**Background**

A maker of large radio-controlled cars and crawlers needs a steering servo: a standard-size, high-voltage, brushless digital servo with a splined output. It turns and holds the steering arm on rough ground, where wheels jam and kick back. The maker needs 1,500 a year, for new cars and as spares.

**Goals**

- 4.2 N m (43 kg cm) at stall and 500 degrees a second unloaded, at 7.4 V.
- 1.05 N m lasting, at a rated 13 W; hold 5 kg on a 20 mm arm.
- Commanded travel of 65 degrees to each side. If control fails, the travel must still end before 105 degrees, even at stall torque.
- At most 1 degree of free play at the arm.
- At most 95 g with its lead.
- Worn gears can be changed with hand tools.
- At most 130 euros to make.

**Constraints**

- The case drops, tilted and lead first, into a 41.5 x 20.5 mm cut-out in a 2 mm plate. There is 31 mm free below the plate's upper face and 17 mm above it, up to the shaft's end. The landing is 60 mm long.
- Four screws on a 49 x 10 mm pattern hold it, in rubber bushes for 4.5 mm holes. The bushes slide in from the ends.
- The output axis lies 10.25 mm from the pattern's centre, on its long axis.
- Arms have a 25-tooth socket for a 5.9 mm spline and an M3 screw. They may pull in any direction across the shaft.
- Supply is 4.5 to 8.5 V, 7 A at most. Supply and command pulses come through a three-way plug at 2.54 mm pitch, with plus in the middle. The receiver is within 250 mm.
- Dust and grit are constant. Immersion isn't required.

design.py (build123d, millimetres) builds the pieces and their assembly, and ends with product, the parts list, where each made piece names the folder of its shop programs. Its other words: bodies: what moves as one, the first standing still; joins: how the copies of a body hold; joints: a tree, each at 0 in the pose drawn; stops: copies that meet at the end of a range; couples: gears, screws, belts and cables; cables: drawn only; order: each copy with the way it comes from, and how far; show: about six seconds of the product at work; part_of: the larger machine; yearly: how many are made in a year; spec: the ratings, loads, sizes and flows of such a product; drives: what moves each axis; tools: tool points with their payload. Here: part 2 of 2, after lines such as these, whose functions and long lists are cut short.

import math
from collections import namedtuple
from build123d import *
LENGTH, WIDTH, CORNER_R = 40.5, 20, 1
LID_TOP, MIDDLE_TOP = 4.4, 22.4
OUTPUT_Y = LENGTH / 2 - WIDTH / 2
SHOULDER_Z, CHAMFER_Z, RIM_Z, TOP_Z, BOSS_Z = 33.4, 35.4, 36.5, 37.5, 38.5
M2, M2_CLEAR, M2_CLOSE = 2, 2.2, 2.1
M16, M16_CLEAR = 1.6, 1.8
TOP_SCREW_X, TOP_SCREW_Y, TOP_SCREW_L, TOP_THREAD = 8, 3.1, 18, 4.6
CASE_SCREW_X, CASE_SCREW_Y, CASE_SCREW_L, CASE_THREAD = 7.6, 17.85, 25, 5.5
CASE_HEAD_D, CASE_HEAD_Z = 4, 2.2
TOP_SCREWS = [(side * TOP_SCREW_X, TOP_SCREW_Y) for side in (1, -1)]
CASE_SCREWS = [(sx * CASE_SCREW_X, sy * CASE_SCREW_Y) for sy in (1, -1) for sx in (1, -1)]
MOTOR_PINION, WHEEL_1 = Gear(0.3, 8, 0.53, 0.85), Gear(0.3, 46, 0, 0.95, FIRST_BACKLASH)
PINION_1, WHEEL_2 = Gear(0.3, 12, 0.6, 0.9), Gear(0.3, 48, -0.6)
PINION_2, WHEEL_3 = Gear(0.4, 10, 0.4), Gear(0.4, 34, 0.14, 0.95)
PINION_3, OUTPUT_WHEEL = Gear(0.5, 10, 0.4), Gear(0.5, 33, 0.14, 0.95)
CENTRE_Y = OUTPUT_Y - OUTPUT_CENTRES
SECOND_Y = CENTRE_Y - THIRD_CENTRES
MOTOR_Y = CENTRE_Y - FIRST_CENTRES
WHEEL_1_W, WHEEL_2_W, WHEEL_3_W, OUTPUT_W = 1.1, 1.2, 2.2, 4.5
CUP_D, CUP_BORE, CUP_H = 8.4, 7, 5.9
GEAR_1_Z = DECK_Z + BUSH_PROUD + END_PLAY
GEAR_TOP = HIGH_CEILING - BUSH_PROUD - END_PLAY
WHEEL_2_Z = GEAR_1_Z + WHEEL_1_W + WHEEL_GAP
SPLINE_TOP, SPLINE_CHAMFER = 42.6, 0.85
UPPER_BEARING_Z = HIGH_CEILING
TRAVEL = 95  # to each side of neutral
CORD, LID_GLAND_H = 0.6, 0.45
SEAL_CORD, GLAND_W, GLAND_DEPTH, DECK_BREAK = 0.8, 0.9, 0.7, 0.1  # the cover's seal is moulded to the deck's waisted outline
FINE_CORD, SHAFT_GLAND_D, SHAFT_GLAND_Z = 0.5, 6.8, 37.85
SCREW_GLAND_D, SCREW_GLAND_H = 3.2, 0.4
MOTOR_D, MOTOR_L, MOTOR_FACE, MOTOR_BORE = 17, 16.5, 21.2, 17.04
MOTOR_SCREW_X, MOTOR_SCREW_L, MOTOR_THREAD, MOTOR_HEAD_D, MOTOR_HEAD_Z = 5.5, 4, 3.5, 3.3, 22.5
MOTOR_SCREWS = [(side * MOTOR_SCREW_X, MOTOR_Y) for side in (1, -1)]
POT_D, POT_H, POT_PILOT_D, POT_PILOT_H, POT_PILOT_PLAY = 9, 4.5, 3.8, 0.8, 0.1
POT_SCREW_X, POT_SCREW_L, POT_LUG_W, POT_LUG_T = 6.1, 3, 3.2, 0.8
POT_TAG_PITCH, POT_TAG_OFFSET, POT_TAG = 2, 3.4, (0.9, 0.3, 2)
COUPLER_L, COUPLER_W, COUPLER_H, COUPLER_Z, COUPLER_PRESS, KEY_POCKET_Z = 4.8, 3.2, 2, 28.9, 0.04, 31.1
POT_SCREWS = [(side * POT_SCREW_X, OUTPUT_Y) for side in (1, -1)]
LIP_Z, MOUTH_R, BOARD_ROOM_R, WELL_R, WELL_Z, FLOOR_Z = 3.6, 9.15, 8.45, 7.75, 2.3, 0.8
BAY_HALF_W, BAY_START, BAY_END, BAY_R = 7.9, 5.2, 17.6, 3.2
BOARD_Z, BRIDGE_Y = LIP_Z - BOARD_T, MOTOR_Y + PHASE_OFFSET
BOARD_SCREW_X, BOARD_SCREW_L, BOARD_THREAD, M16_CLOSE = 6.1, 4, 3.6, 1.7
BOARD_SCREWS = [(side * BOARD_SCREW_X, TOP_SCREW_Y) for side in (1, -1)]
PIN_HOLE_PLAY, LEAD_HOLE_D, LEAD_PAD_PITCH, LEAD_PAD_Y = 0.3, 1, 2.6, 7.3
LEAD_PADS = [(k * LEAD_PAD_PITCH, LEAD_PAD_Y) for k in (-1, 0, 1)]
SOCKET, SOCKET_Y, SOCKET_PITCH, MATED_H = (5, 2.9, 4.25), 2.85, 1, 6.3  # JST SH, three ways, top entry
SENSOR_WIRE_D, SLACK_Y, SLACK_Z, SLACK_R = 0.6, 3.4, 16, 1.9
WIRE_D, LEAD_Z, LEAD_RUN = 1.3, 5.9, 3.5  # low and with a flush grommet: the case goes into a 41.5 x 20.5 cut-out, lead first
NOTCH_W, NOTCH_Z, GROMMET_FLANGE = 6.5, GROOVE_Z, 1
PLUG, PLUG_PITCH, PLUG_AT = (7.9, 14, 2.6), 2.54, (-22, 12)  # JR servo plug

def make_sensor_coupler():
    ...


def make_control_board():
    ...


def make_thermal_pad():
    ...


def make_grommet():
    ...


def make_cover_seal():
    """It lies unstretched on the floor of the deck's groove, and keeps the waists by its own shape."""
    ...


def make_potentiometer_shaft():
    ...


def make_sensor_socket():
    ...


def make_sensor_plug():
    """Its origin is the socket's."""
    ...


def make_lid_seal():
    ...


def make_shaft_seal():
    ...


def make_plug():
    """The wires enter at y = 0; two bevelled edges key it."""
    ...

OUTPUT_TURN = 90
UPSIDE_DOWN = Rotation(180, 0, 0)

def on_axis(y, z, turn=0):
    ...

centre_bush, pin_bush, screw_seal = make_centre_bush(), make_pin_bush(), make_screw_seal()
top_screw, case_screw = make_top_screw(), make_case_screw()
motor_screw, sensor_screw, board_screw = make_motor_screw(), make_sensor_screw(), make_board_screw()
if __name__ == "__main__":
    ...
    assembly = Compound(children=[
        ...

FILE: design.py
        on_axis(OUTPUT_Y, MOTOR_FACE, OUTPUT_TURN) * make_potentiometer_shaft(),  # Potentiometer shaft-1
        on_axis(OUTPUT_Y, COUPLER_Z, OUTPUT_TURN) * make_sensor_coupler(),  # Sensor coupler-1
        on_axis(0, BOARD_Z) * make_control_board(),  # Control board-1
        on_axis(SOCKET_Y, LIP_Z) * make_sensor_socket(),  # Sensor socket-1
        on_axis(SOCKET_Y, LIP_Z) * make_sensor_plug(),  # Sensor plug-1
        on_axis(BRIDGE_Y, FLOOR_Z) * make_thermal_pad(),  # Thermal pad-1
        Location() * make_grommet(),  # Grommet-1
        Location(PLUG_AT) * make_plug(),  # Plug-1
        on_axis(OUTPUT_Y, SHAFT_GLAND_Z - FINE_CORD / 2) * make_shaft_seal(),  # Shaft seal-1
        on_axis(0, MIDDLE_TOP + GLAND_W / 2) * make_cover_seal(),  # Cover seal-1
        on_axis(0, LIP_Z - LID_GLAND_H / 2) * make_lid_seal(),  # Lid seal-1
        *[Location((x, y, CASE_HEAD_Z + SCREW_GLAND_H / 2)) * screw_seal for x, y in CASE_SCREWS],  # Screw seal
        *[Location((x, y, RIM_Z)) * top_screw for x, y in TOP_SCREWS],  # Top screw
        *[Location((x, y, CASE_HEAD_Z)) * UPSIDE_DOWN * case_screw for x, y in CASE_SCREWS],  # Case screw
        *[Location((x, y, MOTOR_HEAD_Z)) * motor_screw for x, y in MOTOR_SCREWS],  # Motor screw
        *[Location((x, y, MOTOR_FACE - POT_LUG_T)) * UPSIDE_DOWN * sensor_screw for x, y in POT_SCREWS],  # Sensor screw
        *[Location((x, y, BOARD_Z)) * UPSIDE_DOWN * board_screw for x, y in BOARD_SCREWS],  # Board screw
    ])

UP, DOWN = [0, 0, 1], [0, 0, -1]
ALUMINIUM, BLUE = "aluminium 6061-T6", "#1638b8 anodised aluminium"
GEAR_STEEL = "case-hardening steel 16MnCr5"
MOTOR = "brushless motor 17 x 16.5, inner rotor, shaft 1.5 with flatted end 1.2, 3 Hall sensors, rated 7.4 V 13 W, 2900 rpm/V, 23 mN m and 7 A at stall"
POTENTIOMETER = "servo potentiometer 9 mm, 5 kOhm conductive plastic, 220 deg, flatted shaft 1.5"
UPPER, LOWER = "open ball bearing 618/6, 6 x 13 x 3.5, greased, C0 440 N", "open ball bearing 618/7, 7 x 14 x 3.5, greased, C0 510 N"


def made(folder, material, finish):
    return {"folder": folder, "material": material, "finish": finish}


def bought(name, material, finish, grams, **more):
    return {"bought": name, "material": material, "finish": finish, "grams": grams, **more}


def copies(name, count):
    return [f"{name}-{k + 1}" for k in range(count)]


def hinge(name, y, z, **more):
    return {"name": name, "type": "hinge", "on": "case", "moves": name, "at": [0, y, z], "axis": UP, **more}


def stage(follows, drive, wheel, pinion, between):
    return {"follows": follows, "drive": drive, "ratio": -wheel.teeth / pinion.teeth, "between": between}


def put(names, way, travel):
    return {"put": names, "from": way, "travel": travel}


def lead_wire(k, colour):
    """From the board in a bow to the grommet, and round behind the case to the plug; the lead is 300 long."""
    x, (plug_x, plug_y), bend, z = k * WIRE_D, PLUG_AT, -PLUG_AT[0] / 2, PLUG[2] / 2
    clear, bow = LENGTH / 2 + LEAD_RUN, 3 * WIRE_D
    return {"d": WIRE_D, "finish": f"{colour} plastic", "through": [
        ["case", [*LEAD_PADS[k + 1], LIP_Z], UP],
        ["case", [k * (LEAD_PAD_PITCH + WIRE_D) / 2, LEAD_PAD_Y + bow, LIP_Z + bow], [0, 1, 0]],
        ["case", [x, BAY_END - GROMMET_FLANGE, LEAD_Z], [0, 1, 0]],
        ["case", [x, clear, LEAD_Z], [0, 1, 0]],
        ["case", [-bend, clear + bend + x, (LEAD_Z + z) / 2], [-1, 0, -0.2]],
        ["case", [plug_x - x, clear, z], [0, -1, 0]],
        ["case", [plug_x - k * PLUG_PITCH, plug_y, z], [0, -1, 0]],
        ["case", [plug_x - k * PLUG_PITCH, plug_y - PLUG[1] / 4, z], [0, -1, 0]]]}


def sensor_wire(k, colour):
    """From the sensor's plug through a loop of slack to its tag: 30 long, so that it is plugged in with the board outside the case."""
    x, low = k * SOCKET_PITCH, LIP_Z + MATED_H
    tag = [k * POT_TAG_PITCH, OUTPUT_Y + POT_TAG_OFFSET, MOTOR_FACE - POT_H - POT_TAG[2]]
    return {"d": SENSOR_WIRE_D, "finish": f"{colour} plastic", "through": [
        ["case", [x, SOCKET_Y, low], UP],
        ["case", [x, SLACK_Y - SLACK_R, SLACK_Z], UP],
        ["case", [x, SLACK_Y, SLACK_Z + SLACK_R], [0, 1, 0]],
        ["case", [x, SLACK_Y + SLACK_R, SLACK_Z], DOWN],
        ["case", [(x + tag[0]) / 2, (SLACK_Y + SLACK_R + tag[1]) / 2, low], [0, 1, 0]],
        ["case", tag, UP]]}


product = {
    "name": "Brushless high-voltage digital servo, 43 kg cm",
    "yearly": 1500,
    "part_of": "radio-controlled model",
    "pieces": {
        "Middle case": made("middle_case", ALUMINIUM, "#8c8870 anodised aluminium"),
        "Gear cover": made("gear_cover", "aluminium 7075-T6", BLUE),  # for the stop faces
        "Bottom lid": made("bottom_lid", ALUMINIUM, BLUE),
        "Label": made("label", "PET", "#c3d930 plastic"),
        "Output gear": made("output_gear", GEAR_STEEL, "nickel"),
        "Third wheel": made("third_wheel", GEAR_STEEL, "steel"),
        "Second wheel": made("second_wheel", GEAR_STEEL, "steel"),
        "First wheel": made("first_wheel", "aluminium 7075-T6", "aluminium"),
        "Third pinion": made("third_pinion", GEAR_STEEL, "steel"),
        "Second pinion": made("second_pinion", GEAR_STEEL, "steel"),
        "First pinion": made("first_pinion", GEAR_STEEL, "steel"),
        "Motor pinion": made("motor_pinion", GEAR_STEEL, "steel"),
        "Centre pin": made("centre_pin", "bearing steel 100Cr6", "ground steel"),
        "Second pin": made("second_pin", "bearing steel 100Cr6", "ground steel"),
        "Centre bush": made("centre_bush", "phosphor bronze", "bronze"),
        "Pin bush": made("pin_bush", "phosphor bronze", "bronze"),
        "Sensor coupler": made("sensor_coupler", "acetal (POM)", "white plastic"),
        "Control board": made("control_board", "FR4", "green plastic"),
        "Thermal pad": made("thermal_pad", "silicone", "grey rubber"),
        "Grommet": made("grommet", "rubber NBR", "black rubber"),
        "Cover seal": made("cover_seal", "rubber NBR", "black rubber"),
        "Motor stator": bought(MOTOR, "steel", "steel", 18, threads=[
            {"male": False, "d": M16, "pitch": 0.35, "from": [x, 0, 0], "to": [x, 0, -MOTOR_THREAD]} for x, _ in MOTOR_SCREWS]),
        "Motor rotor": bought(MOTOR, "steel", "steel", 4),
        "Potentiometer": bought(POTENTIOMETER, "PBT-GF30", "black plastic", 0.7),
        "Potentiometer shaft": bought(POTENTIOMETER, "stainless steel", "steel", 0.3),
        "Upper inner ring": bought(UPPER, "bearing steel", "steel", 0.5),
        "Upper outer ring": bought(UPPER, "bearing steel", "steel", 1.35),
        "Lower inner ring": bought(LOWER, "bearing steel", "steel", 0.55),
        "Lower outer ring": bought(LOWER, "bearing steel", "steel", 1.45),
        "Shim": bought("shim washer 2.5 x 4 x 0.1, hardened steel", "spring steel", "steel", 0.006),
        "Sensor socket": bought("JST SH board socket BM03B-SRSS-TB, 3 ways at 1.0, 1 A", "PA6", "white plastic", 0.08),
        "Sensor plug": bought("JST SH connector housing SHR-03V-S, 3 ways at 1.0, crimped on 30 AWG wires", "PBT-GF30", "white plastic", 0.04),
        "Plug": bought("JR servo plug for DC supply 7.4 V and command, 3 sockets at 2.54, crimped on a 22 AWG flat lead", "PA6", "black plastic", 0.6),
        "Shaft seal": {"bought": "ORING 6x0.5"},
        "Lid seal": bought("O-ring 30 x 0.6, NBR 70", "rubber NBR", "black rubber", 0.03),
        "Screw seal": {"bought": "ORING 2x0.5"},
        "Top screw": bought("button head socket screw M2 x 18, class 10.9", "steel", "blackened steel", 0.45, threads=[
            {"male": True, "d": M2, "pitch": 0.4, "from": [0, 0, 0], "to": [0, 0, -TOP_SCREW_L]}]),
        "Case screw": {"bought": f"ISO4762 M2x{CASE_SCREW_L}", "finish": "blackened steel"},
        "Motor screw": {"bought": f"ISO4762 M1.6x{MOTOR_SCREW_L}"},
        "Sensor screw": {"bought": f"ISO4762 M1.6x{POT_SCREW_L}"},
        "Board screw": {"bought": f"ISO4762 M1.6x{BOARD_SCREW_L}"},
    },
    "bodies": {
        "case": ["Middle case-1"],
        "output": ["Output gear-1", "Upper inner ring-1", "Lower outer ring-1", "Sensor coupler-1", "Potentiometer shaft-1"],
        "gear 3": ["Third wheel-1", "Third pinion-1"],
        "gear 2": ["Second wheel-1", "Second pinion-1"],
        "gear 1": ["First wheel-1", "First pinion-1"],
        "rotor": ["Motor rotor-1", "Motor pinion-1"],
    },
    "joins": [
        *[[f"{bush} bush-{k}", seat, "press"] for bush in ("Centre", "Pin") for k, seat in ((1, "Middle case-1"), (2, "Gear cover-1"))],
        *[[f"{gear} pinion-1", f"{gear} wheel-1", "press"] for gear in ("First", "Second", "Third")],
        ["Motor pinion-1", "Motor rotor-1", "glue"],  # retaining compound
        ["Upper inner ring-1", "Output gear-1", "press"],  # a push fit, size on size, so that the cover lifts off
        ["Upper outer ring-1", "Gear cover-1", "press"],
        ["Lower outer ring-1", "Output gear-1", "press"],
        ["Lower inner ring-1", "Middle case-1", "press"],  # a push fit, size on size, so that the gear lifts off
        ["Sensor coupler-1", "Potentiometer shaft-1", "press"],  # in the output gear it is keyed, by the ribs on its flanks
        ["Control board-1", "Motor stator-1", "solder"],
        ["Sensor socket-1", "Control board-1", "solder"],
        ["Sensor plug-1", "Sensor socket-1", "press"],  # the connector's friction lock
        ["Thermal pad-1", "Bottom lid-1", "glue"],  # self-adhesive, as the label is
        ["Label-1", "Gear cover-1", "glue"],
    ],
    "joints": [
        hinge("output", OUTPUT_Y, UPPER_BEARING_Z, range=[-TRAVEL, TRAVEL]),  # from stop to stop; the usual pulses command 65 to each side
        hinge("gear 3", CENTRE_Y, GEAR_TOP - WHEEL_3_W),
        hinge("gear 2", SECOND_Y, WHEEL_2_Z + CUP_H),
        hinge("gear 1", CENTRE_Y, GEAR_1_Z + WHEEL_1_W),
        hinge("rotor", MOTOR_Y, MOTOR_FACE),
    ],
    "stops": [{"joint": "output", "at": end, "between": ["Output gear-1", "Gear cover-1"]} for end in (-TRAVEL, TRAVEL)],
    "couples": [
        stage("gear 3", "output", OUTPUT_WHEEL, PINION_3, ["Third pinion-1", "Output gear-1"]),
        stage("gear 2", "gear 3", WHEEL_3, PINION_2, ["Second pinion-1", "Third wheel-1"]),
        stage("gear 1", "gear 2", WHEEL_2, PINION_1, ["First pinion-1", "Second wheel-1"]),
        stage("rotor", "gear 1", WHEEL_1, MOTOR_PINION, ["Motor pinion-1", "First wheel-1"]),
    ],
    # 23 mN m x 258 x 0.71 = 4.2 N m at stall, a quarter of it lasting; 21,500 rpm / 258 = 500 deg/s
    "drives": [{"joint": "output", "by": ["Motor stator-1", "Motor rotor-1"], "rated": 1.05, "peak": 4.2, "speed": 500, "brake": False}],
    "tools": [{"on": "Output gear-1", "at": [0, OUTPUT_Y, SPLINE_TOP], "payload_kg": 5}],
    # VBAT: 4.5 to 8.5 V from the receiver, 7 A at stall, by the red and brown cores to J1; it feeds the bridge and the regulator.
    # +3V3: from the regulator U2, 20 mA, for the controller U1, the Hall sensors, the potentiometer and the thermistor.
    # Motor: three half bridges Q1 to Q6, through its own pins, M1.1 to M1.3. Hall sensors: its five signal pins in J2, to U1.
    # The low sides Q4 to Q6 are rated for a gate at 3 V and chop, straight from U1; the high sides only commutate, through Q7 to Q9.
    # Potentiometer: three wires to the plug in J3, its wiper to U1's 12-bit converter. Command pulse: the orange core, J1 to U1.
    # U1 caps the duty at 7.4 V over VBAT, lowers the current after 5 s of stall, and switches off at 85 C, under 4 V and over 9 V.
    # Before a reversal it shorts the motor through Q4 to Q6 until it stands, so that the motor's own voltage doesn't add to the supply's.
    # There is no brake, fan or stop button: cutting VBAT takes the torque away.
    "cables": [
        *[lead_wire(k, colour) for k, colour in ((-1, "brown"), (0, "red"), (1, "orange"))],
        *[sensor_wire(k, colour) for k, colour in ((-1, "black"), (0, "yellow"), (1, "red"))],
    ],
    # Every pin, bore, tooth and seal goes in with synthetic EP gear grease, 0.3 g in all.
    "order": [
        {"put": ["Middle case-1"]},
        put(["Centre bush-1", "Pin bush-1"], UP, 12),
        put(["Cover seal-1"], UP, 12),
        {"group": "first gear", "steps": [{"put": ["First pinion-1"]}, put(["First wheel-1"], DOWN, 4)]},
        {"put": ["@first gear"], "path": [[6, 0, 0], [0, 0, 12]]},
        put(["Centre pin-1", "Second pin-1"], UP, 12),
        {"group": "motor", "steps": [{"put": ["Motor stator-1", "Motor rotor-1"]}, put(["Motor pinion-1"], UP, 6)]},
        put(["@motor"], DOWN, 26),
        put(copies("Motor screw", 2), UP, 12),
        put(["Potentiometer-1", "Potentiometer shaft-1"], DOWN, 32),
        put(copies("Sensor screw", 2), DOWN, 24),
        # The lead, with its grommet, is soldered to the board on the bench, and the sensor is plugged in before the board goes home.
        {"group": "board", "steps": [
            {"put": ["Control board-1"]},
            put(["Sensor socket-1"], UP, 6),
            put(["Grommet-1"], UP, 6),
            put(["Sensor plug-1"], UP, 6)]},
        put(["@board"], DOWN, 10),
        put(copies("Board screw", 2), DOWN, 8),  # then the motor's pins are soldered, from below
        put(["Plug-1"], UP, 10),
        {"group": "second gear", "steps": [{"put": ["Second wheel-1"]}, put(["Second pinion-1"], UP, 6)]},
        put(["@second gear"], UP, 16),
        put(["Shim-1"], UP, 12),
        put(["Sensor coupler-1"], UP, 8),
        {"group": "output shaft", "steps": [{"put": ["Output gear-1"]}, put(["Lower inner ring-1", "Lower outer ring-1"], DOWN, 5)]},
        put(["@output shaft"], UP, 12),
        {"group": "third gear", "steps": [{"put": ["Third pinion-1"]}, put(["Third wheel-1"], UP, 5)]},
        put(["@third gear"], UP, 18),
        {"group": "cover", "steps": [
            {"put": ["Gear cover-1"]},
            put(["Centre bush-2", "Pin bush-2"], DOWN, 16),
            put(["Shaft seal-1"], DOWN, 18),
            put(["Upper inner ring-1", "Upper outer ring-1"], DOWN, 18)]},
        put(["@cover"], UP, 24),
        put(copies("Top screw", 2), UP, 26),
        {"group": "lid", "steps": [{"put": ["Bottom lid-1"]}, put(["Thermal pad-1"], UP, 6), put(["Lid seal-1"], UP, 4)]},
        put(["@lid"], DOWN, 8),
        put(copies("Screw seal", 4), DOWN, 5),
        put(copies("Case screw", 4), DOWN, 30),
        put(["Label-1"], UP, 8),
    ],
    "show": [
        {"move": {"output": 65}, "seconds": 1},
        {"move": {"output": -65}, "seconds": 1.5},
        {"move": {"output": 90}, "seconds": 1.5},
        {"move": {"output": -90}, "seconds": 1.5},
        {"move": {"output": 0}, "seconds": 1},
    ],
    "spec": {
        "grams": 90,  # with the lead
        "volts": 7.4,
        "watts": 13,  # lasting; 52 at stall
        "mates": [["Output gear-1", "M3"]],
        "loads": [{"joint": "output", "newton_metres": 4.2}],
    },
}
